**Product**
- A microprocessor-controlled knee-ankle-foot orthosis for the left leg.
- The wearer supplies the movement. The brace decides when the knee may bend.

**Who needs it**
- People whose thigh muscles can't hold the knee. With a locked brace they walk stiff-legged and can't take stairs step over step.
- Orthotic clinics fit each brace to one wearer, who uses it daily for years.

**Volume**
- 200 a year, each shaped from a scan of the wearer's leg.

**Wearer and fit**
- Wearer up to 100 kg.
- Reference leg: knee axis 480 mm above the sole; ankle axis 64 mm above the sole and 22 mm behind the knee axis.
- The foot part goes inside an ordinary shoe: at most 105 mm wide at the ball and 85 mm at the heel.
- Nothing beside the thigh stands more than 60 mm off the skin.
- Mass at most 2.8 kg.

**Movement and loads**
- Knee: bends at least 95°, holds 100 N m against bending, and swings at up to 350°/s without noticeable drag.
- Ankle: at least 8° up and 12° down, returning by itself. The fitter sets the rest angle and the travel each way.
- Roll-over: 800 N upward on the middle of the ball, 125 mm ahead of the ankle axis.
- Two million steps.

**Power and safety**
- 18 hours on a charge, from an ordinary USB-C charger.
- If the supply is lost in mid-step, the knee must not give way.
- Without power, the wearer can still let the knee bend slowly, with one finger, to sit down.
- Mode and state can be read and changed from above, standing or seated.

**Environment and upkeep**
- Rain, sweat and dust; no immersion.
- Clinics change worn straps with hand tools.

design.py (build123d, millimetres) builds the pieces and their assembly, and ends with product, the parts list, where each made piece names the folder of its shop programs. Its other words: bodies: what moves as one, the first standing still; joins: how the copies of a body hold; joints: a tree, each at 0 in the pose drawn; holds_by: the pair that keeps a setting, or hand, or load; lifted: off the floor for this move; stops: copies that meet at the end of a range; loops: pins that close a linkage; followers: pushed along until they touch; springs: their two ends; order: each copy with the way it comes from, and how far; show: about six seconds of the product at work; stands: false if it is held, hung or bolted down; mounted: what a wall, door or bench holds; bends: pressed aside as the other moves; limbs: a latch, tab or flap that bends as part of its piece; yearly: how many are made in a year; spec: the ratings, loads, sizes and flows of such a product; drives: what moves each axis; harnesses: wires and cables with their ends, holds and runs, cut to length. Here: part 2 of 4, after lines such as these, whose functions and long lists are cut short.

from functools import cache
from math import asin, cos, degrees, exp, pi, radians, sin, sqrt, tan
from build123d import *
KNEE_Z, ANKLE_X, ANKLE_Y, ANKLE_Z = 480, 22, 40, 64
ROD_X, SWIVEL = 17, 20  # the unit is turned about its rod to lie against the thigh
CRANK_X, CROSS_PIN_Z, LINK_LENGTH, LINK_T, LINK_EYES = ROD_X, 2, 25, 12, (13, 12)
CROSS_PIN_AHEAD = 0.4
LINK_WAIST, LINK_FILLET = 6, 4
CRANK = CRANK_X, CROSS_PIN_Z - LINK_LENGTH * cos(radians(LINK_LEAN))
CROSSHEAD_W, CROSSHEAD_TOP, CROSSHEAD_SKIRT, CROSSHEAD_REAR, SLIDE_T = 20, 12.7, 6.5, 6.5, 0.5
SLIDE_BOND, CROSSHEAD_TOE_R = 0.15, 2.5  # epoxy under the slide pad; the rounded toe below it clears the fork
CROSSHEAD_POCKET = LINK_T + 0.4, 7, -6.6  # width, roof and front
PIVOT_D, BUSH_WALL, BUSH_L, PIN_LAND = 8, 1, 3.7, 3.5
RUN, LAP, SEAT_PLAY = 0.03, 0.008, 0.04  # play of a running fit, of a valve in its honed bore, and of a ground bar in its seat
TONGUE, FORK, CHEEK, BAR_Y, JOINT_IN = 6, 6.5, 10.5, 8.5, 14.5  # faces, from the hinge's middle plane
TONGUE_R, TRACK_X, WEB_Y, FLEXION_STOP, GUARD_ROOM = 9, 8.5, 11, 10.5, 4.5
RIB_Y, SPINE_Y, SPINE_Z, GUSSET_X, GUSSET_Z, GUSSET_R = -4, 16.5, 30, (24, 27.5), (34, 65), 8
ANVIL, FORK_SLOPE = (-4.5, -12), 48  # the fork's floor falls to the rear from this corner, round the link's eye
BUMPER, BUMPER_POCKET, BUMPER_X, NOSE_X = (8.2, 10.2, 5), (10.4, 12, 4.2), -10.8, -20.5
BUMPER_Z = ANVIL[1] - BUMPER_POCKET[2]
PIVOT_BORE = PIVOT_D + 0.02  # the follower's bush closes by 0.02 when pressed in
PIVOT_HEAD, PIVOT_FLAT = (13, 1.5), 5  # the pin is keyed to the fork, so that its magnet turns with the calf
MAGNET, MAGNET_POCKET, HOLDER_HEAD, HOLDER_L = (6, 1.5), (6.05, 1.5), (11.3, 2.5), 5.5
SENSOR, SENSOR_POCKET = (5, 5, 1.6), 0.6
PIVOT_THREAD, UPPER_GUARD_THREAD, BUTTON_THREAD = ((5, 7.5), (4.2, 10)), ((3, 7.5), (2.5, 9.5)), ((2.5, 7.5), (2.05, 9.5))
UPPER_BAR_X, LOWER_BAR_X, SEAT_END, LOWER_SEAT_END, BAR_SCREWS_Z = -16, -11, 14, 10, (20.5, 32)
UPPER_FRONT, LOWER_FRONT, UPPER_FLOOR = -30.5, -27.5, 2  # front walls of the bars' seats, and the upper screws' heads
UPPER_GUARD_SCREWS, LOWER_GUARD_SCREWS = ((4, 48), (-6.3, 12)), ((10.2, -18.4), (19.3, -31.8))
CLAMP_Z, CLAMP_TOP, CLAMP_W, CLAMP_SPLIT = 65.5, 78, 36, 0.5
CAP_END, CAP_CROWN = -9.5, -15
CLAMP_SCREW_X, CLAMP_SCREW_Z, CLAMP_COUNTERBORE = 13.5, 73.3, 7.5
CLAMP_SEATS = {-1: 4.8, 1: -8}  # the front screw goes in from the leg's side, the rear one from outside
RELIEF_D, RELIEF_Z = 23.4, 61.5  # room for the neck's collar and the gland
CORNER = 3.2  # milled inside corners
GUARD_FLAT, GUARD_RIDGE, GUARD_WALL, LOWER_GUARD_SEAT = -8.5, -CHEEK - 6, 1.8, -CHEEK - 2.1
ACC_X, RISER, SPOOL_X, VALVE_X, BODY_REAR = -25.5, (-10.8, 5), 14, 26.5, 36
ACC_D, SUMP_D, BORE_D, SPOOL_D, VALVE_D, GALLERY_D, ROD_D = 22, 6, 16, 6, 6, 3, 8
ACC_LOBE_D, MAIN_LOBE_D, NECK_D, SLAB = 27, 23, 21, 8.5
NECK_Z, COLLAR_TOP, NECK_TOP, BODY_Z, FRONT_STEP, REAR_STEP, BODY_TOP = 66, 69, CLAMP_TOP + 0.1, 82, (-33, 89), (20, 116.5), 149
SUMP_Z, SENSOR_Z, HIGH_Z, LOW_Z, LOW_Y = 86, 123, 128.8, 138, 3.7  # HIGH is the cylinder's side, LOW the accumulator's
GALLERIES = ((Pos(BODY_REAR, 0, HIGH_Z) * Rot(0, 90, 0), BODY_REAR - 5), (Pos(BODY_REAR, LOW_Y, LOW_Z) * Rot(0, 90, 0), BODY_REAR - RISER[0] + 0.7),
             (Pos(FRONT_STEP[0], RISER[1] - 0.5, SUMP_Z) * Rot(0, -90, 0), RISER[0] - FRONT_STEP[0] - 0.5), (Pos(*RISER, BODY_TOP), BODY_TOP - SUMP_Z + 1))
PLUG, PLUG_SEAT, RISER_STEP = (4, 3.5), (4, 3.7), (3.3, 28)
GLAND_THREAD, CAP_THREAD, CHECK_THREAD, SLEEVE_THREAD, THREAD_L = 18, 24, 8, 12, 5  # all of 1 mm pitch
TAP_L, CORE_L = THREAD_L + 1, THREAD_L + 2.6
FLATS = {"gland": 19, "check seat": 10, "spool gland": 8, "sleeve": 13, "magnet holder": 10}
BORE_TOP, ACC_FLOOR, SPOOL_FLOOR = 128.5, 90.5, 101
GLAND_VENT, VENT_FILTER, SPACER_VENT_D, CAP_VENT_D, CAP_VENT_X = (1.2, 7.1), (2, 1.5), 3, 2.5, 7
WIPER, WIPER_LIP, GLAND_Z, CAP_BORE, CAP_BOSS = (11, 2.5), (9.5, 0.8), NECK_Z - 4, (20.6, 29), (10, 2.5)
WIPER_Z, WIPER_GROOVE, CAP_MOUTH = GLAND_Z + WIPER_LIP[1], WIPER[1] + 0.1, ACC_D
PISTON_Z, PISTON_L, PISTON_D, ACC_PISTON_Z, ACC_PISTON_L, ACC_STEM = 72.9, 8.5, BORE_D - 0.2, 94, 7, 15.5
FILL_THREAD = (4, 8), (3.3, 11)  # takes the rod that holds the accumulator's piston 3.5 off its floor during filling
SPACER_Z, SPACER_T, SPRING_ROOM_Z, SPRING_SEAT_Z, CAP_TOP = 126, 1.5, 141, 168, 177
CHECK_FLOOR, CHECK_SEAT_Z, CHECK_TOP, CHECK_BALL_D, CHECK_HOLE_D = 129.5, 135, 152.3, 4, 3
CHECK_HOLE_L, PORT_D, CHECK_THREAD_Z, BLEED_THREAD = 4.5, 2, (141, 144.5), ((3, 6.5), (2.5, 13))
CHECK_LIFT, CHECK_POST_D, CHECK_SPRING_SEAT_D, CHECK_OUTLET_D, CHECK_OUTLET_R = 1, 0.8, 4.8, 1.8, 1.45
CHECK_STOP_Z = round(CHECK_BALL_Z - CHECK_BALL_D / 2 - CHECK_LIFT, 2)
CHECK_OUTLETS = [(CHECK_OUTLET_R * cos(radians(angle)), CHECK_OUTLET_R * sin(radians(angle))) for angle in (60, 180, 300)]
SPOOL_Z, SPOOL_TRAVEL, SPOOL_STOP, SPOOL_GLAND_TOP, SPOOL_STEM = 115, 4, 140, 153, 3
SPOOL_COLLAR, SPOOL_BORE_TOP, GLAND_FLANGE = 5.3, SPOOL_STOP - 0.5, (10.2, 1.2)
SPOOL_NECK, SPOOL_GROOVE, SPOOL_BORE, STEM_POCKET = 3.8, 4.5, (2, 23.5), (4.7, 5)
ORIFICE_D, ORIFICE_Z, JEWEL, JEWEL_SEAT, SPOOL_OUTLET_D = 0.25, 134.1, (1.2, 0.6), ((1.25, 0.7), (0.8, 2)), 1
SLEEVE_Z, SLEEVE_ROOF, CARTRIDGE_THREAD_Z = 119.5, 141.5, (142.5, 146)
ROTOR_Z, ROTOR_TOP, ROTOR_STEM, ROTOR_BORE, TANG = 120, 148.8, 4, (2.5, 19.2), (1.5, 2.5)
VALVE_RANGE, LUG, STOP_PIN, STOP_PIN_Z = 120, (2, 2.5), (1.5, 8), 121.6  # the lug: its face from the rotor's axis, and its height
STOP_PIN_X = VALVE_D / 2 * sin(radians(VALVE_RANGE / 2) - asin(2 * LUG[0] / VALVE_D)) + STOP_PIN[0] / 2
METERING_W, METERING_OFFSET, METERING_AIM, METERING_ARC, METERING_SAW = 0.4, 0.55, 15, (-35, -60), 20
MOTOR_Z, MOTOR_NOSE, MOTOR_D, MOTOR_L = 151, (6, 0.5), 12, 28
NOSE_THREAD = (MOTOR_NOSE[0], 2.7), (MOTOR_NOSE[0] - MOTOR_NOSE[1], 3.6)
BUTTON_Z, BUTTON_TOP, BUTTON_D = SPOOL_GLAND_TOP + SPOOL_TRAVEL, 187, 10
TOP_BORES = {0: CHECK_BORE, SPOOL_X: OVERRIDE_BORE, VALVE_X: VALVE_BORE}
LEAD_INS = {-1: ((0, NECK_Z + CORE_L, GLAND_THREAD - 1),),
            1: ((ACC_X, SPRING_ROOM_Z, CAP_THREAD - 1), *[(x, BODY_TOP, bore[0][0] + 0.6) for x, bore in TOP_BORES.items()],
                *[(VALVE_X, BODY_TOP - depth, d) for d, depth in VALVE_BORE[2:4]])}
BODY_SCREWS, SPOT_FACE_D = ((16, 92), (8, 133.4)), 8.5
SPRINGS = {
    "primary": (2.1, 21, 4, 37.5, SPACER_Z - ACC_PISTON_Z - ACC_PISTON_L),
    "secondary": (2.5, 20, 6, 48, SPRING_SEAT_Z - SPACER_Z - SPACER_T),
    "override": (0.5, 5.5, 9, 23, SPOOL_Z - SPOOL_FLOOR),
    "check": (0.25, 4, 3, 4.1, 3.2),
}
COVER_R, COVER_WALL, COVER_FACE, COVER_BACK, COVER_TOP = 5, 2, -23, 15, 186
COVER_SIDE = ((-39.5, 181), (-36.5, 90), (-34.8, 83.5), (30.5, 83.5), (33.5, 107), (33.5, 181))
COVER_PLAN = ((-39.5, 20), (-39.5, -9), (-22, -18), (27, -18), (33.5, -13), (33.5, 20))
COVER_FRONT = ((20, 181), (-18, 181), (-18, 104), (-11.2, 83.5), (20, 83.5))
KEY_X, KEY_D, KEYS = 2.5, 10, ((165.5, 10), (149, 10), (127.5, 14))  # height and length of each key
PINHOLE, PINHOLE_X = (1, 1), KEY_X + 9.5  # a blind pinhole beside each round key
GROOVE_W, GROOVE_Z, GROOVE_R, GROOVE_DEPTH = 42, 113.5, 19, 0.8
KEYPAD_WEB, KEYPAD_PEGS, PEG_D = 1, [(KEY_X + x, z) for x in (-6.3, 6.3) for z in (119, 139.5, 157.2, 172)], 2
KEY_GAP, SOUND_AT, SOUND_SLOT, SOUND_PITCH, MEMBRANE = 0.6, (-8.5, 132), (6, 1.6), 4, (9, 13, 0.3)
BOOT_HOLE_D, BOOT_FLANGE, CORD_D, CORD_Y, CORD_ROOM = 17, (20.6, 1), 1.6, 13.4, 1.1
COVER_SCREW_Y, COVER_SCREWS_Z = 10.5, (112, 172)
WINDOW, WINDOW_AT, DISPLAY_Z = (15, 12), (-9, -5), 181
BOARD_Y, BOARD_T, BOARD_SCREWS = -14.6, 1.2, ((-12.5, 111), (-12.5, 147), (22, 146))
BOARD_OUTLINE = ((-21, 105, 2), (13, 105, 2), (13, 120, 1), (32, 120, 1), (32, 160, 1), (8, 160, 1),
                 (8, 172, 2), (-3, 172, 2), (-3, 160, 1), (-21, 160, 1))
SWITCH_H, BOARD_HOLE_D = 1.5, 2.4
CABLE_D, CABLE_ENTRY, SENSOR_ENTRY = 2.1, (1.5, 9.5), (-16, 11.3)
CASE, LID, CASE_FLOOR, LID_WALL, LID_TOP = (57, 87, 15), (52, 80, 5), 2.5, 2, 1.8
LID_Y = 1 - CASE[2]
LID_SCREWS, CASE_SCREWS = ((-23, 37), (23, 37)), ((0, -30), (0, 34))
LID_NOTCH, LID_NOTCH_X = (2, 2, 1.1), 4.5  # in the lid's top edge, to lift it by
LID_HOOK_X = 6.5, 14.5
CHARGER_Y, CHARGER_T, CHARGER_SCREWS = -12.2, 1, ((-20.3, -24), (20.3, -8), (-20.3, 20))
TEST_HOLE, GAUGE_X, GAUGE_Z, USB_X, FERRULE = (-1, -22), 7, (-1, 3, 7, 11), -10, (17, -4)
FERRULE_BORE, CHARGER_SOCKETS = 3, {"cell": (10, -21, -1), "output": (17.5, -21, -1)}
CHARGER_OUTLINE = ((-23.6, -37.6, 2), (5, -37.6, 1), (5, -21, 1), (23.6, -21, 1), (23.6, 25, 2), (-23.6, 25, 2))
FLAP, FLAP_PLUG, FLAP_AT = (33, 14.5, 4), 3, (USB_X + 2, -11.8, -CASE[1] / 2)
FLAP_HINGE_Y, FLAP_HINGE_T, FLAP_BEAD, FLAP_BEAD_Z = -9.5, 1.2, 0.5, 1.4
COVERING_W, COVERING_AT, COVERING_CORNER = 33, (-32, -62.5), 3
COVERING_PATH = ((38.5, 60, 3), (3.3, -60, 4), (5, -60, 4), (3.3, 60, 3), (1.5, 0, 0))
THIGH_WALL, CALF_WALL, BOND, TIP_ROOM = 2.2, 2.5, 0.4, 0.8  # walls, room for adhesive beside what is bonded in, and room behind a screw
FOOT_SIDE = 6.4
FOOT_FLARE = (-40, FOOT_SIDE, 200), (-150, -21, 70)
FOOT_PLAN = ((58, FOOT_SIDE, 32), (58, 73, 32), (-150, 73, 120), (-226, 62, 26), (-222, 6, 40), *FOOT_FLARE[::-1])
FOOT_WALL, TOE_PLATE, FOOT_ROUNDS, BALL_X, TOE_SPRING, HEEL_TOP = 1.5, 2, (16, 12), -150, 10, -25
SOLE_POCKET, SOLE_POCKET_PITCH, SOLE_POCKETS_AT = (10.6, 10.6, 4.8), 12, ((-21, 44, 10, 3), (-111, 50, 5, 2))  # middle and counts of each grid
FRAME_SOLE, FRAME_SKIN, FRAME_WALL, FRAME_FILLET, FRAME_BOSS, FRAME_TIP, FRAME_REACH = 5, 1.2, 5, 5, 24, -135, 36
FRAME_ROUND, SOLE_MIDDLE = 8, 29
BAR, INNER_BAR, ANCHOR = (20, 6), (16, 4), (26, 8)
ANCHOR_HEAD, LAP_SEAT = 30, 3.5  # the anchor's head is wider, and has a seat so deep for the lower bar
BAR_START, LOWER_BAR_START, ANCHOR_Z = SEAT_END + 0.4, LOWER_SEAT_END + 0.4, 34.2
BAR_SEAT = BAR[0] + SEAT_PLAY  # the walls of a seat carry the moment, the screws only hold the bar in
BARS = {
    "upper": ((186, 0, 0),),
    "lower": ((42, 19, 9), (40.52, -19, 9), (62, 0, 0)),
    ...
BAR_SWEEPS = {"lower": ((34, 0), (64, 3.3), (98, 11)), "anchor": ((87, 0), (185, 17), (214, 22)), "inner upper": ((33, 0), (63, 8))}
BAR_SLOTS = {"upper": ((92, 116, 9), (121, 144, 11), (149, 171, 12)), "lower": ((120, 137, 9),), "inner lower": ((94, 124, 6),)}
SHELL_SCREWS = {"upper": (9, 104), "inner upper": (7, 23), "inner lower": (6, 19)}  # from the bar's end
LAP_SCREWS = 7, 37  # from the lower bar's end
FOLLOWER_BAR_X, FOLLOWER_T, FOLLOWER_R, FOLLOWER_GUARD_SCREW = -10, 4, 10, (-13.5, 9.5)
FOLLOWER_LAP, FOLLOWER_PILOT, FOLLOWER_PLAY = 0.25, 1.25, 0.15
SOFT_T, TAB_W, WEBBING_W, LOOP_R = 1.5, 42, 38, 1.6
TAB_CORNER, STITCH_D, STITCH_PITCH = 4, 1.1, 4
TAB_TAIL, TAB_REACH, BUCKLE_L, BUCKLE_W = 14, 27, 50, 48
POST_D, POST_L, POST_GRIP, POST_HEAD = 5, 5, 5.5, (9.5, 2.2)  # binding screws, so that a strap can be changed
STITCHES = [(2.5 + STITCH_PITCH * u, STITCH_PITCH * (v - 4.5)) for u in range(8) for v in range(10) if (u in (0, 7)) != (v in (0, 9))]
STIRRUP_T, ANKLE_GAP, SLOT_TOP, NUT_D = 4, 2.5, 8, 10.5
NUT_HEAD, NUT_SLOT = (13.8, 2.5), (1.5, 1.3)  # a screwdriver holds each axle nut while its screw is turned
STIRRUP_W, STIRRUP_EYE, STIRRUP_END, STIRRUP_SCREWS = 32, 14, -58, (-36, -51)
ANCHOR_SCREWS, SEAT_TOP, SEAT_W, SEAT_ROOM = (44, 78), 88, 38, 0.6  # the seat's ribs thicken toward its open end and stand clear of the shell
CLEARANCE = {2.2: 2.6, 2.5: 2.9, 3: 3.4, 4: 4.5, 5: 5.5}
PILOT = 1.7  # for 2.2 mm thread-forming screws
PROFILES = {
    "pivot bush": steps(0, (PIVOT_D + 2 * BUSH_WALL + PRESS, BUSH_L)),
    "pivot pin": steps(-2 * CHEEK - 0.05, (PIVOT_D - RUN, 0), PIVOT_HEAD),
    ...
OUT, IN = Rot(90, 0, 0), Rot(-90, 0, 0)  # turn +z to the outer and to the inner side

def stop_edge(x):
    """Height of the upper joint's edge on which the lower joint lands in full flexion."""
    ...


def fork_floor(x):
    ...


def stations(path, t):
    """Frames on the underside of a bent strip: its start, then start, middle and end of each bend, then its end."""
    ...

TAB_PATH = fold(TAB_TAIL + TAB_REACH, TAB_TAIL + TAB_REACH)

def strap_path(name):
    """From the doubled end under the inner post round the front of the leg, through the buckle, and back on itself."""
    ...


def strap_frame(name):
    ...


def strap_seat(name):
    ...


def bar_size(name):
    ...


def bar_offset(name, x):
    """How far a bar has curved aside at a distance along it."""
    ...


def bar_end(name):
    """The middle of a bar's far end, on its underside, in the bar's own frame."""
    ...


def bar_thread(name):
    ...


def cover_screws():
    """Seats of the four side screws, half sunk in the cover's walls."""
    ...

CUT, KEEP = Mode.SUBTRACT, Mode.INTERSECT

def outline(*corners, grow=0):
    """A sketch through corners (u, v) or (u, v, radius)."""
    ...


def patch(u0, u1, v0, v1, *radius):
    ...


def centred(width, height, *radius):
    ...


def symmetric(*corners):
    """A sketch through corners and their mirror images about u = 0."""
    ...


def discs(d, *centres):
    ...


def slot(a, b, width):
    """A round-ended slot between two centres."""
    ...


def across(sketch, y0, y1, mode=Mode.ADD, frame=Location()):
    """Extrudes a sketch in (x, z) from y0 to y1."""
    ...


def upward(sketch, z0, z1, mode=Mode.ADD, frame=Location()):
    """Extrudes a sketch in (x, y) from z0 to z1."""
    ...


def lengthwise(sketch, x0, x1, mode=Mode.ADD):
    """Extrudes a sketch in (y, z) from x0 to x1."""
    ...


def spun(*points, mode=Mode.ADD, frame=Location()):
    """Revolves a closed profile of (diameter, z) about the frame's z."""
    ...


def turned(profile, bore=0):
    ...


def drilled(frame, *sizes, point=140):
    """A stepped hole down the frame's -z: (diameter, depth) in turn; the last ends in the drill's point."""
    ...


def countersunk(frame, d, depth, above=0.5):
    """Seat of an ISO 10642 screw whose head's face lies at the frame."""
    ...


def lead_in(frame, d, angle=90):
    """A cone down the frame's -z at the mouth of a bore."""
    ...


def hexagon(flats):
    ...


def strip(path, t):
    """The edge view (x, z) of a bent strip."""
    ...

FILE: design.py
def sole_line(lift, rear=None):
    """The sole from toe to heel, lifted; behind the ball it may be lifted further."""
    z, slope, more = lift - ANKLE_Z, tan(radians(TOE_SPRING)), (rear or lift) - lift
    return (BALL_X - 100, z + 100 * slope), (BALL_X - more / slope, z + more, 200), (80, z + more)


def foot_last(radius, wall=0, toe=0, sole=0):
    with BuildPart() as last:
        upward(outline(*FOOT_PLAN, grow=-wall), -ANKLE_Z - 5, 0)
        across(outline(*sole_line(toe, sole), (80, 10), (BALL_X - 100, 10)), -60, 120, KEEP)
        under = [face for face in last.faces() if face.normal_at().Z < -0.9]
        rim = [edge for face in under for edge in face.edges()]
        fillet([edge for edge in rim if sum(edge.is_same(other) for other in rim) == 1], radius)
    return last.part


def frame_wall(x, out=0):
    """Where the inside of the foot frame's wall lies along the flare of the forefoot."""
    (x0, y0, _), (x1, y1, _) = FOOT_FLARE
    return x, y0 - BOND - out + (x - x0) * (y1 - y0) / (x1 - x0)


def frame_side():
    """All that lies inside the foot frame's outer face, from above."""
    (x0, y0), (x1, y1) = (frame_wall(x, FRAME_WALL) for x in (0, -170))
    outer = -STIRRUP_T / 2
    return outline((60, outer), (60, 70), (x1, 70), (x1, y1), (x1 * (outer - y0) / (y1 - y0), outer, 100))


def frame_plan(grow=0):
    """The ends and the inner edge of the foot frame's sole."""
    return outline((FRAME_BOSS - 20, -40), (FRAME_BOSS, 2, 6), (FRAME_BOSS, 22, 10), (-60, 24, 30), (-112, FRAME_REACH, 20),
                   (FRAME_TIP, FRAME_REACH, 8), (FRAME_TIP, -14, 12), (FRAME_TIP + 40, -40), grow=grow)


def frame_room():
    """What the foot frame leaves to the shell, from above."""
    return outline((60, FOOT_SIDE - BOND), (60, 70), (-170, 70), frame_wall(-170), (*frame_wall(FOOT_FLARE[0][0]), FOOT_FLARE[0][2]))


def make_foot_shell():
    # heel cup and sole plate inside the shoe; the toe plate stays thin and bends
    toe, ball, _ = sole_line(TOE_PLATE + 1.5, FRAME_SOLE + FRAME_SKIN + 1.5)
    with BuildPart() as shell:
        add(foot_last(FOOT_ROUNDS[0]))
        add(foot_last(FOOT_ROUNDS[1], FOOT_WALL, TOE_PLATE, FRAME_SOLE + FRAME_SKIN), mode=CUT)
        across(outline(toe, (*ball[:2], 60), (-130, ball[1], 60), (-28, HEEL_TOP, 25), (80, HEEL_TOP), (80, 20), (toe[0], 20)), -60, 120, CUT)
        upward(frame_plan(BOND), -ANKLE_Z - 1, FRAME_SOLE - ANKLE_Z, CUT)
        for x, y, *counts in SOLE_POCKETS_AT:  # ribbed underneath, beside the frame
            with BuildSketch(Plane.XY.offset(-ANKLE_Z)):
                with Locations((x, y)), GridLocations(SOLE_POCKET_PITCH, SOLE_POCKET_PITCH, *counts):
                    RectangleRounded(*SOLE_POCKET[:2], 2)
            extrude(amount=SOLE_POCKET[2], mode=CUT)
    return shell.part


def make_foot_frame():
    sole, seat = FRAME_SOLE - ANKLE_Z, (STIRRUP_W + SEAT_PLAY) / 2
    with BuildPart() as frame:
        upward(frame_side(), -ANKLE_Z, HEEL_TOP)
        fillet(frame.faces().sort_by(Axis.Z)[0].edges(), FRAME_ROUND)
        upward(frame_plan(), -ANKLE_Z, HEEL_TOP, KEEP)
        with BuildPart(mode=CUT) as room:
            upward(frame_room(), sole, 0)
            fillet(room.faces().sort_by(Axis.Z)[0].edges(), FRAME_FILLET)
        across(outline((-170, sole), (-128, sole, 20), (-30, HEEL_TOP), (-30, 0), (-170, 0)), -40, 60, CUT)
        across(patch(-seat, seat, STIRRUP_END - 0.4, 0, CORNER), -STIRRUP_T, STIRRUP_T / 2, CUT)
        across(discs(4, *[(0, z) for z in STIRRUP_SCREWS]), 0, FOOT_SIDE + 3, CUT)
    return frame.part


# ================================================================ bars
def bar_plan(name):
    """Corners of a bar's outline, seen square to its first straight."""
    half, end = bar_size(name)[0] / 2, bar_end(name).position
    middle = [(0, 0, 3.5), *[(x, -y, 60) for x, y in BAR_SWEEPS.get(name, ())], (end.X, end.Y, 8 if name == "upper" else 3.5)]
    halves = [half] * (len(middle) - 2) + [ANCHOR_HEAD / 2 if name == "anchor" else half] * 2
    return [(x, y - side * h, r) for side in (1, -1) for (x, y, r), h in zip(middle[::side], halves[::side])]


def bar_slots(name):
    """The two centres and the width of each of a bar's slots, seen as its outline."""
    return [(*[(x, bar_offset(name, x)) for x in (x0 + width / 2, x1 - width / 2)], width) for x0, x1, width in BAR_SLOTS.get(name, ())]


def bar_holes(name):
    """Frames of a bar's tapped holes, on its underside."""
    if name == "anchor":
        return [Pos(z - ANCHOR_Z, 0, 0) for z in ANCHOR_SCREWS]
    start, far = (LOWER_BAR_START, LAP_SCREWS) if name == "lower" else (BAR_START, SHELL_SCREWS[name])
    return [Pos(z - start, 0, 0) for z in BAR_SCREWS_Z] + [bar_end(name) * Pos(-back, 0, 0) for back in far]


def side_bar(name):
    t = bar_size(name)[1]
    with BuildPart() as bar:
        across(strip(BARS[name], t), -40, 40)
        upward(outline(*bar_plan(name)), -40, 40, KEEP)
        for opening in bar_slots(name):
            upward(slot(*opening), -40, 40, CUT)
        for hole in bar_holes(name):
            upward(discs(bar_thread(name)), 0, t, CUT, hole)
    return bar.part


def make_upper_bar():
    return side_bar("upper")


def make_lower_bar():
    return side_bar("lower")


def make_inner_upper_bar():
    return side_bar("inner upper")


def make_inner_lower_bar():
    return side_bar("inner lower")


# ================================================================ knee hinge
def clamp_holes(x, side):
    """The counterbored hole of the screw on one side of the neck, and the thread of the other."""
    across(discs(CLEARANCE[4], (x + side * CLAMP_SCREW_X, CLAMP_SCREW_Z)), -SPINE_Y, SPINE_Y, CUT)
    across(discs(CLAMP_COUNTERBORE, (x + side * CLAMP_SCREW_X, CLAMP_SCREW_Z)), CLAMP_SEATS[side], -SPINE_Y * side, CUT)
    across(discs(4, (x - side * CLAMP_SCREW_X, CLAMP_SCREW_Z)), -SPINE_Y, SPINE_Y, CUT)


def gusset_slope():
    """What is cut off the gusset, seen from behind (y, z), so that it runs out into the web."""
    low, high = GUSSET_Z
    return outline((WEB_Y, 0), (WEB_Y, low, GUSSET_R), (2 * RIB_Y - WEB_Y, 2 * high - low), (-40, 2 * high - low), (-40, 0))


def neck_seat(width):
    """Open to the outer side, from which the unit is laid in."""
    return slot((ROD_X, 0), (ROD_X, CAP_CROWN), width)


def make_upper_joint():
    front, rear, wall, back = ROD_X - CLAMP_W / 2, ROD_X + CLAMP_W / 2, UPPER_BAR_X + BAR_SEAT / 2, GUSSET_X[1]
    with BuildPart() as joint:
        # the tongue's nose squeezes the bumper, and lands on the fork's floor as the knee comes straight
        across(outline((UPPER_FRONT, 41, 2), (UPPER_FRONT, 12, 3), (-TONGUE_R, 4.6, CORNER), (-TONGUE_R, -1.5, CORNER), (NOSE_X, -8.5, 1.5), (NOSE_X, ANVIL[1], 0.5),
                       (-4, ANVIL[1], 4), (TRACK_X, -6.5, TONGUE_R), (TRACK_X, stop_edge(TRACK_X), CORNER), (back, stop_edge(back), 2), (back, 58, 12),
                       (rear, CLAMP_Z), (rear, CLAMP_TOP), (front, CLAMP_TOP), (front, 70, 8), (wall, 62, 3), (wall, 41, CORNER)), -TONGUE, SPINE_Y)
        across(outline((-40, -2), (40, 19), (40, 90), (-40, 90)), -TONGUE, RIB_Y, CUT)
        across(patch(TRACK_X, GUSSET_X[0], -30, CLAMP_Z, CORNER), -TONGUE, WEB_Y, CUT)  # the crosshead's track
        lengthwise(gusset_slope(), ROD_X, 50, CUT)
        across(outline((-40, 0), (-10.5, 0), (-10.5, 15.5, 3), (0.5, 18.5, 4), (0.5, 44, 20), (front, 56, 20), (front, 80), (-40, 80)), -TONGUE, UPPER_FLOOR, CUT)
        across(outline((-40, stop_edge(-40)), (40, stop_edge(40)), (40, -30), (-40, -30)), TONGUE, SPINE_Y, CUT)  # the tongue
        across(outline((-40, -30), (40, -30), (40, SPINE_Z + 18), (wall, SPINE_Z - 12), (wall, 70), (-40, 70)), JOINT_IN, SPINE_Y, CUT)
        across(patch(wall - BAR_SEAT, wall, SEAT_END, 70, CORNER), BAR_Y, SPINE_Y, CUT)
        upward(neck_seat(NECK_D), CLAMP_Z, CLAMP_TOP, CUT)
        upward(neck_seat(RELIEF_D), RELIEF_Z, COLLAR_TOP, CUT)
        across(discs(PIVOT_D + 2 * BUSH_WALL), -TONGUE, TONGUE, CUT)
        clamp_holes(ROD_X, -1)
        for x, z in UPPER_GUARD_SCREWS:
            drilled(Pos(x, RIB_Y, z) * OUT, *UPPER_GUARD_THREAD)
        for z in BAR_SCREWS_Z:
            countersunk(Pos(UPPER_BAR_X, UPPER_FLOOR, z) * OUT, 5, 8)
    return joint.part


def make_lower_joint():
    eye = TONGUE_R - 0.2
    with BuildPart() as joint:
        across(outline((-eye, 0), (-eye, -3, CORNER), (-22, -6.8, 4), (LOWER_FRONT, -11, 3), (LOWER_FRONT, -38.5, 2), (6, -38.5, 20), (23.5, -35, 3),
                       (27, -19.8, 3), (eye, -13.2, CORNER), (eye, 0)), -CHEEK, JOINT_IN)
        across(discs(2 * eye), -CHEEK, JOINT_IN)
        across(outline((-40, 0), (-eye, 0), (-eye, -4.5, CORNER), (-21, -11.5, 2), (-19.5, -40), (-40, -40)), -CHEEK, GUARD_ROOM, CUT)  # room for the guard
        across(outline((-40, ANVIL[1]), ANVIL, (40, fork_floor(40)), (40, 20), (-40, 20)), -FORK, FORK, CUT)
        upward(Pos(BUMPER_X, 0) * centred(*BUMPER_POCKET[:2], CORNER), BUMPER_Z, ANVIL[1], CUT)
        across(outline((-40, -PIVOT_FLAT), (FLEXION_STOP, -PIVOT_FLAT), (FLEXION_STOP, -50), (40, -50), (40, 20), (-40, 20)), CHEEK, JOINT_IN, CUT)
        across(patch(LOWER_BAR_X - BAR_SEAT / 2, LOWER_BAR_X + BAR_SEAT / 2, -60, -LOWER_SEAT_END, CORNER), BAR_Y, JOINT_IN, CUT)
        across(discs(PIVOT_D, (0, 0), CRANK), -CHEEK, JOINT_IN, CUT)
        across(discs(2.5, *LOWER_GUARD_SCREWS), -CHEEK, -FORK, CUT)
        for z in BAR_SCREWS_Z:
            countersunk(Pos(LOWER_BAR_X, -CHEEK, -z) * OUT, 5, 2 * CHEEK)
    return joint.part


def make_clamp_cap():
    half, face = CLAMP_W / 2, RIB_Y - CLAMP_SPLIT
    with BuildPart() as cap:
        with BuildSketch(Plane.XY.offset(NECK_Z)):
            with BuildLine():
                Polyline((-half, CAP_END), (-half, face), (half, face), (half, CAP_END))
                ThreePointArc((half, CAP_END), (0, CAP_CROWN), (-half, CAP_END))
            make_face()
        extrude(amount=CLAMP_TOP - NECK_Z)
        upward(discs(NECK_D), NECK_Z, CLAMP_TOP, CUT)
        upward(discs(RELIEF_D), NECK_Z, COLLAR_TOP, CUT)
        clamp_holes(0, 1)
    return cap.part

def make_crosshead():
    # Its lined front slides on the back of the upper joint and takes the link's side thrust. The pad is bonded in place, with the unit clamped,
    # the rod pushed in and a foil on the track, so that the epoxy takes up the tolerances and the rod runs free
    front, (width, roof, floor) = TRACK_X - ROD_X + RUN + SLIDE_T + SLIDE_BOND, CROSSHEAD_POCKET
    with BuildPart() as head:
        across(outline((front, -CROSSHEAD_SKIRT, CROSSHEAD_TOE_R), (CROSSHEAD_REAR, -CROSSHEAD_SKIRT, 5), (CROSSHEAD_REAR, CROSSHEAD_TOP, 1), (front, CROSSHEAD_TOP)),
               -CROSSHEAD_W / 2, CROSSHEAD_W / 2)
        lengthwise(patch(-width / 2, width / 2, -15, roof, 1.6), floor, 10, CUT)
        across(discs(PIVOT_D, (-CROSS_PIN_AHEAD, 0)), -CHEEK, CHEEK, CUT)
        upward(discs(5), roof, CROSSHEAD_TOP, CUT)
    return head.part


def make_link():
    with BuildPart() as link:
        with BuildSketch() as plan:
            add(patch(-LINK_WAIST / 2, LINK_WAIST / 2, 0, LINK_LENGTH))
            for y, eye in zip((0, LINK_LENGTH), LINK_EYES):
                add(discs(eye, (0, y)))
            fillet([v for v in plan.vertices() if abs(abs(v.X) - LINK_WAIST / 2) < 0.01], LINK_FILLET)
        extrude(amount=LINK_T)
        upward(discs(PIVOT_D + 2 * BUSH_WALL, (0, 0), (0, LINK_LENGTH)), 0, LINK_T, CUT)
    return link.part


def plain_turned(name, bore=0):
    with BuildPart() as piece:
        turned(PROFILES[name], bore)
    return piece.part


def make_pivot_bush():
    return plain_turned("pivot bush", PIVOT_BORE)


def make_crank_pin():
    # Both pins of the link are ground under size for their bushes; only the land that enters last is pressed
    return plain_turned("crank pin")


def make_cross_pin():
    return plain_turned("cross pin")


def make_bumper():
    # 90 Shore, drawn free: it cushions the last 4 degrees of extension, and is squeezed by a sixth when the metal stop takes the load.
    # With the knee bent it lies open, and can be changed
    with BuildPart() as pad:
        upward(centred(*BUMPER[:2], 2.5), 0, BUMPER[2])
    return pad.part


def make_pivot_pin():
    with BuildPart() as pin:
        turned(PROFILES["pivot pin"])
        upward(patch(-10, 10, PIVOT_FLAT - RUN / 2, 10), 0, 5, CUT)
        drilled(Pos(0, 0, PROFILES["pivot pin"][0][1]) * Rot(180, 0, 0), *PIVOT_THREAD)
    return pin.part


def make_magnet_holder():
    # Retains the pivot pin. It is austenitic, and keeps the magnet's poles clear of the pin's magnetic steel
    with BuildPart() as holder:
        turned(PROFILES["magnet holder"])
        upward(hexagon(FLATS["magnet holder"]), -10, 10, KEEP)
        drilled(Pos(0, 0, HOLDER_HEAD[1]), MAGNET_POCKET, point=180)
    return holder.part


def make_upper_guard():
    low, high = GUARD_FLAT + GUARD_WALL, GUARD_RIDGE + GUARD_WALL
    with BuildPart() as guard:
        across(outline((-26, 41, 1.5), (-26, 14, 4), (-9.5, 6), (8.7, 17), (8.7, 64.5), (-0.3, 64.5), (-0.3, 41.5, 15)), GUARD_FLAT, low)
        across(outline((-26, 41, 1), (-26, 14, 4), (-13, 7.7), (-12.3, 9.2), (-24.3, 15, 2.5), (-24.3, 41)), low, UPPER_FLOOR - 0.2)
        # the ridge over rod, link and pivot, with its two sloping flanks
        loft([Pos(0, y, 0) * OUT * outline((7, 61.5 + spread), (7, 16.6 + 1.2 * spread), (-9.5 - spread, 6 + 0.6 * spread), (-4.5, 0.5),
                                           (-3.5, -4, 4), (3.5, -14.8, 8), (29, -14.8, 8), (29, 61.5 + spread))
              for y, spread in ((GUARD_RIDGE, 0), (low, 3.6))], ruled=True)
        loft([Pos(0, y, 0) * OUT * outline((8.7, 61 + spread), (8.7, 16.8 + 1.2 * spread), (-20, -1.6 + 1.2 * spread), (-20, -20), (35, -20),
                                           (35, 41), (27.4, 41), (27.4, 61 + spread))
              for y, spread in ((high, 0), (low, 2.6))], ruled=True, mode=CUT)
        upward(discs(22.4, (ROD_X, 0)), 61.4, 70, CUT)
        across(centred(SENSOR[0] + 0.2, SENSOR[1] + 0.2), high - SENSOR_POCKET, high, CUT)  # centres the angle sensor
        across(discs(6.4, *UPPER_GUARD_SCREWS), low - 0.5, RIB_Y)
        across(discs(6.2, *UPPER_GUARD_SCREWS), GUARD_RIDGE, GUARD_FLAT, CUT)
        across(discs(CLEARANCE[3], *UPPER_GUARD_SCREWS), GUARD_FLAT, 0, CUT)
    return guard.part


def make_lower_guard():
    face = -CHEEK - GUARD_WALL
    with BuildPart() as guard:
        across(outline((-23, -11, 2), (-21.5, -39, 2), (7, -37.5), (25, -35, 3), (28, -20.3, 2), (5, -12), (-4, -7), (-7.5, -2.5)), face, -CHEEK)
        across(outline((-23, -11.5), (-21.6, -37.5), (-19.9, -37.5), (-21.3, -11.5)), -CHEEK, GUARD_ROOM - 0.2)
        loft([Pos(0, face, 0) * OUT * outline((5, -14, 2), (7, -37.4, 1), (24.9, -34.9, 3), (27.6, -20.6, 2)),
              Pos(0, face - 1.8, 0) * OUT * outline((6.5, -14.8, 2), (9.5, -36.6, 1), (24.3, -34.6, 1), (13.8, -17.4, 2))], ruled=True)
        across(discs(5.4, *LOWER_GUARD_SCREWS), face - 3, LOWER_GUARD_SEAT, CUT)
        across(discs(CLEARANCE[2.5], *LOWER_GUARD_SCREWS), LOWER_GUARD_SEAT, 0, CUT)
    return guard.part


# ================================================================ follower hinge
def follower_outline(way, grow=0):
    return outline((-15, 0.6 * way), (-21, 12 * way, 3), (-21, 39 * way, 2), (2, 39 * way, 2), (2, 0.6 * way), grow=grow)


def follower_half(way):
    """The upper (1) or lower (-1) half; they lap at the pivot, and their noses stay clear while the knee's own stop bears."""
    seat = INNER_BAR[0] / 2 + 0.3
    with BuildPart() as half:
        across(follower_outline(way), -FOLLOWER_T, FOLLOWER_T)
        across(discs(2 * FOLLOWER_R), -FOLLOWER_T, FOLLOWER_T)
        for corner in ((2, 0, FOLLOWER_R * way), (-FOLLOWER_R, 0, 0)):
            fillet(half.edges().filter_by(Axis.Y).sort_by_distance(corner)[0], 2.2)
        across(discs(2 * FOLLOWER_R + 4.4), -way * FOLLOWER_T, way * FOLLOWER_LAP, CUT)
        across(patch(FOLLOWER_BAR_X - seat, FOLLOWER_BAR_X + seat, way * SEAT_END, way * 60, CORNER), -FOLLOWER_T, 0, CUT)
        for z in BAR_SCREWS_Z:
            countersunk(Pos(FOLLOWER_BAR_X, FOLLOWER_T, way * z) * IN, 4, 5)
        across(discs(3, (FOLLOWER_GUARD_SCREW[0], way * FOLLOWER_GUARD_SCREW[1])), -FOLLOWER_T, FOLLOWER_T, CUT)
        if way > 0:
            across(discs(PIVOT_D), 0, FOLLOWER_PILOT, CUT)
            countersunk(Pos(0, FOLLOWER_T, 0) * IN, 4, 5)
        else:
            across(discs(PIVOT_D + 2 * BUSH_WALL), -FOLLOWER_T, 0, CUT)
    return half.part


def make_upper_follower():
    return follower_half(1)


def make_lower_follower():
    return follower_half(-1)


def axle_nut(name):
    turned(PROFILES[name], 4)
    upward(centred(20, NUT_SLOT[0]), NUT_HEAD[1] - NUT_SLOT[1], NUT_HEAD[1], CUT)


def make_follower_nut():
    with BuildPart() as nut:
        axle_nut("follower nut")
    return nut.part


def make_upper_follower_guard():
    with BuildPart() as guard:
        across(outline((-15, 2, 2), (-22.8, 12, 3), (-22.8, 39), (3.8, 39), (3.8, 13, 2)), FOLLOWER_T, FOLLOWER_T + GUARD_WALL)
        for x0, x1 in ((-22.8, -21.2), (2.2, 3.8)):
            across(patch(x0, x1, 16, 39), -2, FOLLOWER_T)
        across(discs(CLEARANCE[3], FOLLOWER_GUARD_SCREW), 0, 10, CUT)
    return guard.part


def make_lower_follower_guard():
    with BuildPart() as guard:
        mirror(make_upper_follower_guard(), Plane.XY)
    return guard.part


# ================================================================ hydraulic unit
def make_hydraulic_body():
    top = Pos(0, 0, BODY_TOP)
    with BuildPart() as body:
        with BuildSketch(Plane.XY.offset(BODY_Z)) as plan:
            add(patch(ACC_X, BODY_REAR, -SLAB, SLAB, 2))
            add(discs(MAIN_LOBE_D))
            add(discs(ACC_LOBE_D, (ACC_X, 0)))
            fillet([v for v in plan.vertices() if ACC_X < v.X < SPOOL_X and abs(abs(v.Y) - SLAB) < 0.01], 6.2)
        extrude(amount=BODY_TOP - BODY_Z)
        spun((0, NECK_Z), (MAIN_LOBE_D, NECK_Z), (MAIN_LOBE_D, COLLAR_TOP), (NECK_D, COLLAR_TOP), (NECK_D, NECK_TOP),
             (MAIN_LOBE_D, NECK_TOP), (MAIN_LOBE_D, BODY_Z), (0, BODY_Z))
        across(patch(-50, FRONT_STEP[0], NECK_Z, FRONT_STEP[1]), -20, 20, CUT)
        across(patch(REAR_STEP[0], 50, NECK_Z, REAR_STEP[1]), -20, 20, CUT)
        # cylinder, accumulator with its sump, then check valve, override and control valve
        drilled(Pos(0, 0, NECK_Z) * Rot(180, 0, 0), (GLAND_THREAD, TAP_L), (GLAND_THREAD - 1, CORE_L), (BORE_D, BORE_TOP - NECK_Z), point=180)
        drilled(top * Pos(ACC_X, 0, 0), (CAP_THREAD, TAP_L), (CAP_THREAD - 1, BODY_TOP - SPRING_ROOM_Z), (ACC_D, BODY_TOP - ACC_FLOOR), point=180)
        drilled(Pos(ACC_X, RISER[1], ACC_FLOOR), (SUMP_D, ACC_FLOOR - SUMP_Z))
        for x, bore in TOP_BORES.items():
            drilled(top * Pos(x, 0, 0), *bore, point=180)
        upward(discs(CHECK_SPRING_SEAT_D), CHECK_FLOOR, CHECK_STOP_Z, CUT)
        upward(discs(CHECK_POST_D), CHECK_FLOOR, CHECK_STOP_Z)
        upward(discs(CHECK_OUTLET_D, *CHECK_OUTLETS), BORE_TOP, CHECK_FLOOR, CUT)
        for end, mouths in LEAD_INS.items():
            for x, z, d in mouths:
                lead_in(Pos(x, 0, z) * Rot(90 - 90 * end, 0, 0), d, 60)
        for mouth, length in GALLERIES:
            for size in (PLUG_SEAT, (GALLERY_D, length)):
                drilled(mouth, size, point=118)
        drilled(top * Pos(*RISER, 0), RISER_STEP, point=118)
        across(discs(5, (SPOOL_X, SENSOR_Z)), -SLAB - 1, 0, CUT)  # the pressure sensor's port
        across(discs(3, *BODY_SCREWS), -SLAB, SLAB, CUT)
        for side in (-1, 1):
            across(discs(SPOT_FACE_D, BODY_SCREWS[1]), side * SLAB, side * 15, CUT)
    return body.part


def make_piston_rod():
    return plain_turned("piston rod")


def make_gland():
    with BuildPart() as gland:
        turned(PROFILES["gland"], ROD_D)
        upward(hexagon(FLATS["gland"]), 0, BODY_TOP, KEEP)
        upward(discs(WIPER_LIP[0]), GLAND_Z, WIPER_Z, CUT)  # the wiper is folded into its groove, behind this lip
        upward(discs(WIPER[0]), WIPER_Z, WIPER_Z + WIPER_GROOVE, CUT)
        drilled(Pos(GLAND_VENT[1], 0, GLAND_Z) * Rot(180, 0, 0), VENT_FILTER, (GLAND_VENT[0], 12))  # the rod's side breathes through a filter
    return gland.part


def make_accumulator_piston():
    with BuildPart() as piston:
        turned(PROFILES["accumulator piston"])
        drilled(Pos(0, 0, ACC_PISTON_Z + ACC_PISTON_L + ACC_STEM), *FILL_THREAD)
    return piston.part


def make_spring_spacer():
    return plain_turned("spacer", SPACER_VENT_D)


def make_spring_seat():
    return plain_turned("spring seat")


def make_spring_cap():
    with BuildPart() as cap:
        turned(PROFILES["spring cap"], 6)
        upward(discs(CAP_BORE[0]), BODY_TOP - THREAD_L, BODY_TOP - THREAD_L + CAP_BORE[1], CUT)
        lead_in(Pos(0, 0, BODY_TOP - THREAD_L) * Rot(180, 0, 0), CAP_MOUTH, 118)
        upward(discs(CAP_VENT_D, (-CAP_VENT_X, 0), (CAP_VENT_X, 0)), BODY_TOP, CAP_TOP, CUT)  # vents that take a pin spanner
    return cap.part


def make_check_seat():
    # The screw in its head is the highest point of the oil: the unit is filled, bled and topped up there.
    with BuildPart() as seat:
        turned(PROFILES["check seat"])
        upward(hexagon(FLATS["check seat"]), 0, CAP_TOP, KEEP)
        drilled(Pos(0, 0, CHECK_SEAT_Z) * Rot(180, 0, 0), (CHECK_HOLE_D, CHECK_HOLE_L))
        drilled(Pos(0, 0, CHECK_TOP), *BLEED_THREAD)
        lengthwise(discs(PORT_D, (0, LOW_Z)), -5, 5, CUT)
    return seat.part


def make_override_spool():
    # Pressed, its middle groove meets the cylinder's gallery, and the oil leaves by the orifice: 50 N m at 60 degrees a second.
    # The stop collar is no land: the outlet groove stays open past it to the accumulator's gallery over the whole travel.
    # The bore also drains the spring's room to the accumulator, whose pressure acts only on the thin stem.
    with BuildPart() as spool:
        turned(PROFILES["spool"])
        drilled(Pos(0, 0, SPOOL_Z) * Rot(180, 0, 0), SPOOL_BORE)
        drilled(Pos(-SPOOL_GROOVE / 2, 0, ORIFICE_Z) * Rot(0, -90, 0), *JEWEL_SEAT)
        lengthwise(discs(SPOOL_OUTLET_D, (0, LOW_Z)), -SPOOL_D, 0, CUT)
    return spool.part


def make_spool_gland():
    # Its flange seats on the body's top; its nose stops the spool, and stays clear of the honed bore.
    with BuildPart() as gland:
        turned(PROFILES["spool gland"], SPOOL_STEM)
        with BuildPart(mode=KEEP):
            upward(hexagon(FLATS["spool gland"]), BODY_TOP, CAP_TOP)
            upward(centred(20, 20), SPOOL_STOP, BODY_TOP + GLAND_FLANGE[1])
        drilled(Pos(0, 0, SPOOL_STOP) * Rot(180, 0, 0), STEM_POCKET, point=180)
    return gland.part


def make_override_button():
    with BuildPart() as button:
        turned(PROFILES["button"])
        drilled(Pos(0, 0, BUTTON_Z) * Rot(180, 0, 0), *BUTTON_THREAD)
    return button.part


def metering_path(side):
    """The way of the saw's centre round the rotor: an arc off its axis, so that the slit tapers to nothing."""
    with BuildLine() as path:
        CenterArc(Vector(-METERING_OFFSET, 0).rotate(Axis.Z, METERING_AIM + side), (VALVE_D + METERING_SAW) / 2, METERING_ARC[0] + side, METERING_ARC[1])
    return path.edge()


def make_valve_rotor():
    # The oil enters by two opposed ports, so that it doesn't press the rotor aside, and leaves up its bore.
    # From 39 degrees two tapering slits meter it, and at 100 the valve is shut. The lug at its foot meets the stop pin at 0 and 120.
    with BuildPart() as rotor:
        turned(PROFILES["rotor"])
        drilled(Pos(0, 0, ROTOR_Z) * Rot(180, 0, 0), ROTOR_BORE)
        lengthwise(discs(PORT_D, (0, HIGH_Z), (0, LOW_Z)), -VALVE_D, VALVE_D, CUT)
        with BuildSketch(Plane.XY.offset(HIGH_Z)):
            for side in (0, 180):
                SlotArc(metering_path(side), METERING_SAW)
        extrude(amount=METERING_W / 2, both=True, mode=CUT)
        upward(patch(-LUG[0], VALVE_D, -VALVE_D, VALVE_D), ROTOR_Z, ROTOR_Z + LUG[1], CUT, Rot(0, 0, -VALVE_RANGE / 2))
        upward(centred(2 * VALVE_D, TANG[0]), ROTOR_TOP - TANG[1], ROTOR_TOP, CUT)
    return rotor.part


def make_valve_sleeve():
    # A hardened cartridge: it holds the rotor, its ports and its stop, and centres the motor, which is screwed into its head.
    with BuildPart() as sleeve:
        turned(PROFILES["sleeve"], ROTOR_STEM)
        upward(hexagon(FLATS["sleeve"]), 0, CAP_TOP, KEEP)
        upward(discs(VALVE_D), SLEEVE_Z, SLEEVE_ROOF, CUT)
        lead_in(Pos(0, 0, SLEEVE_ROOF) * Rot(180, 0, 0), ROTOR_STEM + 1, 118)
        drilled(Pos(0, 0, MOTOR_Z), *NOSE_THREAD, point=180)
        lengthwise(discs(PORT_D, (0, HIGH_Z), (0, LOW_Z)), -10, 10, CUT)
        across(discs(STOP_PIN[0], (STOP_PIN_X, STOP_PIN_Z)), -10, 10, CUT)
    return sleeve.part


def ring(bore, outside, height):
    with BuildPart() as tube:
        spun((bore, 0), (outside, 0), (outside, height), (bore, height))
    return tube.part


def coil(name):
    wire, outside, _, _, fitted = SPRINGS[name]
    return ring(outside - 2 * wire, outside, fitted)


def make_primary_spring():
    return coil("primary")


def make_secondary_spring():
    return coil("secondary")


def make_override_spring():
    return coil("override")


def make_check_spring():
    return coil("check")


# ================================================================ control cover
@cache
def cover_skin(radius):
    with BuildPart() as skin:
        across(outline(*COVER_SIDE), -30, 30)
        upward(outline(*COVER_PLAN), 0, 200, KEEP)
        lengthwise(outline(*COVER_FRONT), -50, 50, KEEP)
        offset(amount=radius, kind=Kind.ARC)
    return skin.part


def key_shape(z, length, grow=0):
    with BuildSketch() as sketch:
        with Locations((KEY_X, z)):
            if length > KEY_D:
                RectangleRounded(KEY_D + 2 * grow, length + 2 * grow, 4.4 + grow)
            else:
                Circle(KEY_D / 2 + grow)
    return sketch.sketch


def make_control_cover():
    with BuildPart() as cover:
        add(cover_skin(COVER_R))
        # the U-shaped groove, which runs on over the top
        left, right = KEY_X - GROOVE_W / 2, KEY_X + GROOVE_W / 2
        side = (COVER_BACK + 1, COVER_TOP), (COVER_FACE, COVER_TOP), (COVER_FACE, GROOVE_Z)
        with BuildLine() as path:
            FilletPolyline(*[(left, *point) for point in side], *[(right, *point) for point in side[::-1]],
                           radius=(COVER_R, GROOVE_R, GROOVE_R, COVER_R))
        vee = outline((0, -GROOVE_DEPTH), (2 * GROOVE_DEPTH, GROOVE_DEPTH), (-2 * GROOVE_DEPTH, GROOVE_DEPTH))
        sweep(Pos(left, *side[0]) * OUT * vee, path.wire(), mode=CUT)
        add(cover_skin(COVER_R - COVER_WALL), mode=CUT)
        across(patch(-60, 60, 60, 200), COVER_BACK, 40, CUT)
        for z, length in KEYS:
            loft([Pos(0, COVER_FACE + depth, 0) * OUT * key_shape(z, length, grow) for depth, grow in ((-0.1, 1.5), (1, 0.4), (3, 0.4))], ruled=True, mode=CUT)
        for z, _ in KEYS[:2]:
            drilled(Pos(PINHOLE_X, COVER_FACE, z) * OUT, PINHOLE, point=180)
        for x, z in KEYPAD_PEGS:  # the keypad is buttoned over their heads
            spun((0, -1), (PEG_D, -1), (PEG_D, KEYPAD_WEB), (PEG_D + 1.2, KEYPAD_WEB), (PEG_D, KEYPAD_WEB + 0.9), (0, KEYPAD_WEB + 0.9),
                 frame=Pos(x, COVER_FACE + COVER_WALL, z) * IN)
        for k in (-1, 0, 1):  # for the beeper, in the rear wall, behind a membrane
            lengthwise(Pos(SOUND_AT) * Pos(0, k * SOUND_PITCH) * centred(*SOUND_SLOT, 0.7), VALVE_X, 50, CUT)
        upward(patch(-12, 12, -12, 40, 11.9), 70, BODY_Z, CUT)  # the neck's slot, which also drains the cover
        upward(patch(SENSOR_ENTRY[0] - 2, SENSOR_ENTRY[0] + 2, SENSOR_ENTRY[1] - 2.5, 20, 1.5), 70, BODY_Z, CUT)
        upward(patch(CABLE_ENTRY[0] - 2, CABLE_ENTRY[0] + 2, CABLE_ENTRY[1] - 2.5, 20, 1.5), DISPLAY_Z, 190, CUT)
        upward(discs(BOOT_HOLE_D, (SPOOL_X, 0)), DISPLAY_Z, 190, CUT)  # a fingertip's room round the override button
        upward(discs(BOOT_FLANGE[0] + BOND, (SPOOL_X, 0)), COVER_TOP - BOOT_FLANGE[1], 190, CUT)
        upward(centred(WINDOW[0] + 0.6, WINDOW[1] + 0.6, 1.5), COVER_TOP - 1, 190, CUT, Pos(*WINDOW_AT))
        upward(centred(WINDOW[0] - 2.4, WINDOW[1] - 2.4, 0.5), DISPLAY_Z, 190, CUT, Pos(*WINDOW_AT))
        for seat in cover_screws():
            drilled(seat * Pos(0, 0, 2), (4.6, 2), (CLEARANCE[2.2], 4), point=180)
    return cover.part


def make_keypad():
    inside = COVER_FACE + COVER_WALL
    with BuildPart() as pad:
        across(patch(KEY_X - 9, KEY_X + 9, KEYS[-1][0] - 11.5, KEYS[0][0] + 9.5, 2.5), inside, inside + KEYPAD_WEB)
        across(discs(PEG_D, *KEYPAD_PEGS), inside, inside + KEYPAD_WEB, CUT)
        for z, length in KEYS:
            loft([Pos(0, y, 0) * OUT * key_shape(z, length, grow) for y, grow in ((inside, 0), (COVER_FACE + 0.4, -0.1), (COVER_FACE - 0.2, -0.9))], ruled=True)
            spun((0, 0), (4, 0), (3, plunger := BOARD_Y - BOARD_T - SWITCH_H - inside - KEY_GAP), (0, plunger), frame=Pos(KEY_X, inside, z) * IN)
    return pad.part


def make_button_boot():
    # bonded flush into the cover's top, over the override button
    flange, t = BOOT_FLANGE
    with BuildPart() as boot:
        spun((0, BUTTON_TOP), (BUTTON_D, BUTTON_TOP), (BOOT_HOLE_D - 1.8, COVER_TOP - t), (flange, COVER_TOP - t), (flange - 0.2, COVER_TOP),
             (BOOT_HOLE_D - 0.8, COVER_TOP), (BUTTON_D + 1, BUTTON_TOP + t), (0, BUTTON_TOP + t))
    return boot.part


def make_cable_grommet():
    # fills the cover's notch round the battery cable
    with BuildPart() as grommet:
        upward(outline((-2.1, -2.6, 1.5), (2.1, -2.6, 1.5), (2.1, COVER_BACK - CABLE_ENTRY[1]), (-2.1, COVER_BACK - CABLE_ENTRY[1])), 0, COVER_WALL)
        upward(discs(CABLE_D), 0, COVER_WALL, CUT)
    return grommet.part


def make_window():
    with BuildPart() as window:
        upward(centred(*WINDOW, 1.5), 0, 1)
    return window.part


def make_back_plate():
    # closes the cover, and carries its screws, the display and the wires
    floor, fit = COVER_BACK - COVER_WALL, COVER_R - COVER_WALL - 0.3
    with BuildPart() as plate:
        across(patch(-50, 50, 70, 190), floor - 1.4, COVER_BACK)
        across(outline(*COVER_SIDE, grow=0.5), floor - 1.4, floor, CUT)
        across(patch(-50, 50, 70, 90), floor - 1.4, floor, CUT)
        for seat in cover_screws():
            across(centred(16, 8), COVER_SCREW_Y - 2.7, floor, frame=Pos(seat.position.X, 0, seat.position.Z))
        across(outline(*COVER_SIDE, grow=fit), -20, 20, KEEP)
        with BuildPart(mode=CUT):  # groove of the sealing cord, over the top and down both sides
            across(patch(-50, 50, 90, 190), CORD_Y - CORD_D / 2, CORD_Y + CORD_D / 2)
            across(outline(*COVER_SIDE, grow=COVER_R - COVER_WALL - CORD_ROOM), 0, 20, CUT)
        upward(discs(ACC_LOBE_D + 0.6, (ACC_X, 0)), BODY_Z, DISPLAY_Z, CUT)
        across(discs(8, *BODY_SCREWS), SLAB, floor)
        across(discs(6, *BODY_SCREWS), SLAB + 3, COVER_BACK, CUT)
        across(discs(CLEARANCE[3], *BODY_SCREWS), SLAB, COVER_BACK, CUT)
        upward(patch(WINDOW_AT[0] - 7, WINDOW_AT[0] + 7, WINDOW_AT[1] - 5, floor), DISPLAY_Z - 2, DISPLAY_Z)
        for seat in cover_screws():
            drilled(seat, (PILOT, 8.5), point=180)
        clip = Pos(*CABLE_ENTRY, DISPLAY_Z)  # grips the battery cable
        upward(patch(-2.4, 2.4, -1.8, floor - CABLE_ENTRY[1]), -2, 2.4, frame=clip)
        upward(discs(CABLE_D), -2, 2.4, CUT, clip)
        upward(patch(-0.75, 0.75, -3, 0), -2, 2.4, CUT, clip)
    return plate.part


def make_board_carrier():
    # bridges the hydraulic body under the main board
    under, over = -MAIN_LOBE_D / 2 - 0.3, BOARD_Y + 1.2
    with BuildPart() as carrier:
        across(outline((-16, 107, 2), (3, 107, 2), (3, 98, 3), (12, 88, 2), (20, 88, 2), (20, 97, 2), (8, 103, 3), (8, 129, 2),
                       (25.5, 129, 2), (25.5, 151, 2), (-16, 151, 2)), over, under)
        across(patch(-8, 2, 116, 142, 3), over, under, CUT)
        across(discs(8, *BODY_SCREWS), over, -SLAB)
        across(discs(6, *BODY_SCREWS), over, -SLAB - 3, CUT)
        across(discs(CLEARANCE[3], *BODY_SCREWS), over, -SLAB, CUT)
        across(discs(5, *BOARD_SCREWS), BOARD_Y, -SLAB - 1)
        across(discs(PILOT, *BOARD_SCREWS), BOARD_Y, -SLAB, CUT)
    return carrier.part


def circuit_board(corners, screws, t):
    with BuildPart() as board:
        upward(outline(*corners), 0, t)
        upward(discs(BOARD_HOLE_D, *screws), 0, t, CUT)
    return board.part


def make_main_board():
    return circuit_board(BOARD_OUTLINE, BOARD_SCREWS, BOARD_T)


# ================================================================ battery
def make_battery_board():
    return circuit_board(CHARGER_OUTLINE, CHARGER_SCREWS, CHARGER_T)

def battery_room():
    x, z = LID[0] / 2 - LID_WALL, LID[1] / 2 - LID_WALL
    return symmetric((x, -z, 1), (x, z - 5.5), (x - 5.5, z - 5.5, 2), (x - 5.5, z))


def usb_plug(grow=0):
    """Room for a USB-C plug's body, 12.35 x 6.5."""
    return Pos(USB_X, CHARGER_Y - CHARGER_T - 1.55) * centred(12.8 + 2 * grow, 6.7, 2)


def make_battery_case():
    with BuildPart() as case:
        across(centred(*CASE[:2], 3), -CASE[2], 0)
        chamfer(case.faces().sort_by(Axis.Y)[0].edges(), 0.8)
        across(centred(LID[0] + 0.6, LID[1] + 0.6, 2.8), -CASE[2], LID_Y, CUT)
        across(battery_room(), LID_Y, -CASE_FLOOR, CUT)
        for x, z in CHARGER_SCREWS:
            across(centred(7, 5.5), CHARGER_Y, -CASE_FLOOR, frame=Pos(x * 1.04, 0, z))
        across(discs(PILOT, *CHARGER_SCREWS, *LID_SCREWS), LID_Y, -CASE_FLOOR - 1, CUT)
        for x, z in CASE_SCREWS:
            countersunk(Pos(x, -CASE_FLOOR, z) * OUT, 3, 3)
        upward(discs(5.3, FERRULE), -50, -35, CUT)
        upward(usb_plug(), -50, LID_WALL - LID[1] / 2 + 0.1, CUT)
        upward(usb_plug(FLAP_BEAD + 0.3), FLAP_AT[2] + FLAP_BEAD_Z, -LID[1] / 2, CUT)  # undercut for the flap's bead
        across(patch(LID_HOOK_X[0] - 0.4, LID_HOOK_X[1] + 0.4, -LID[1] / 2, -30), LID_Y + 1.6, LID_Y + 4, CUT)  # for the lid's hook
    return case.part


def make_battery_lid():
    face = LID_Y - LID[2]
    with BuildPart() as lid:
        across(centred(*LID[:2], 2.5), face, LID_Y)
        chamfer(lid.faces().sort_by(Axis.Y)[0].edges(), 1.4)
        across(battery_room(), face + LID_TOP, LID_Y, CUT)
        # a toe that hooks under the case's rim, at the far end from the screws
        lengthwise(Pos(LID_Y, LID_WALL - LID[1] / 2) * outline((-4, -1), (-0.5, -1), (-0.5, 0.3), (1.75, 0.3), (1.9, -1.4), (3, -1.4), (3.5, 2), (-4, 2)),
                   *LID_HOOK_X)
        across(discs(4.8, *LID_SCREWS), face, face + 2.2, CUT)
        across(discs(CLEARANCE[2.2], *LID_SCREWS), face, LID_Y, CUT)
        across(Pos(LID_NOTCH_X, LID[1] / 2) * centred(LID_NOTCH[0], 2 * LID_NOTCH[2], 0.9), face, face + LID_NOTCH[1], CUT)
        across(discs(4.5, TEST_HOLE), face, LID_Y, CUT)
        across(discs(2.1, *[(GAUGE_X, z) for z in GAUGE_Z]), face, LID_Y, CUT)
        upward(usb_plug(), -50, LID_WALL - LID[1] / 2 + 0.1, CUT)
    return lid.part


def make_test_button():
    return plain_turned("test button")


def make_ferrule():
    return plain_turned("ferrule", FERRULE_BORE)


def make_port_flap():
    with BuildPart() as flap:
        extrude(Pos(FLAP_AT) * centred(*FLAP[:2], 2), FLAP[2], dir=(0, 0, -1))
        chamfer(flap.faces().sort_by(Axis.Z)[0].edges(), 1.2)
        root = FLAP_AT[2] - FLAP_HINGE_T  # it is bonded behind this notch and folds down there
        lengthwise(Pos(FLAP_HINGE_Y, root) * symmetric((0.8, 0), (0.8 + FLAP[2], -FLAP[2])), -40, 40, CUT)
        # its plug snaps into the charging port by a bead at each end
        loft([Pos(0, 0, FLAP_AT[2] + z) * usb_plug(grow) for z, grow in
              ((0, 0.15), (FLAP_BEAD_Z, 0.1), (FLAP_BEAD_Z + 0.4, 0.1 + FLAP_BEAD), (FLAP_PLUG, 0))], ruled=True)
    return flap.part


def make_cable_covering():
    with BuildPart() as covering:
        across(strip(COVERING_PATH, SOFT_T), -COVERING_W, COVERING_W)
        upward(patch(0, stations(COVERING_PATH, SOFT_T)[-1].position.X, -COVERING_W / 2, COVERING_W / 2, COVERING_CORNER), -1, 20, KEEP)
    return covering.part


# ================================================================ straps, band and liners
def make_strap_tab():
    # polyester webbing with a leather-grain coat, folded double and sewn
    with BuildPart() as tab:
        across(strip(TAB_PATH, SOFT_T), -TAB_W, TAB_W)
        upward(patch(0, 80, -TAB_W / 2, TAB_W / 2, TAB_CORNER), -1, 10, KEEP)
        upward(discs(POST_D + 0.2, (TAB_TAIL, 0)), -1, 10, CUT)
        upward(discs(STITCH_D, *STITCHES), -1, 10, CUT)
    return tab.part


def webbing(name):
    # doubled under its post; the other end runs through the buckle's ladder lock, and is tightened by its tail
    post = strap_frame(name).inverse() * strap_seat(name)
    with BuildPart() as strap:
        across(strip(strap_path(name), SOFT_T), -WEBBING_W / 2, WEBBING_W / 2)
        upward(discs(POST_D + 0.2), -1, 5, CUT, post)
    return strap.part


def make_top_strap():
    return webbing("top")


def make_middle_strap():
    return webbing("middle")


def make_low_strap():
    return webbing("low")


def make_calf_strap():
    return webbing("calf")


def rolled(radius, angle, height, t):
    """A sheet rolled toward +z about a line along y, with the middle of its back at the origin."""
    centre = Axis((0, 0, radius), (0, 1, 0))
    revolve((Plane.YZ * patch(-height / 2, height / 2, 0, t)).rotate(centre, -angle / 2), centre, angle)
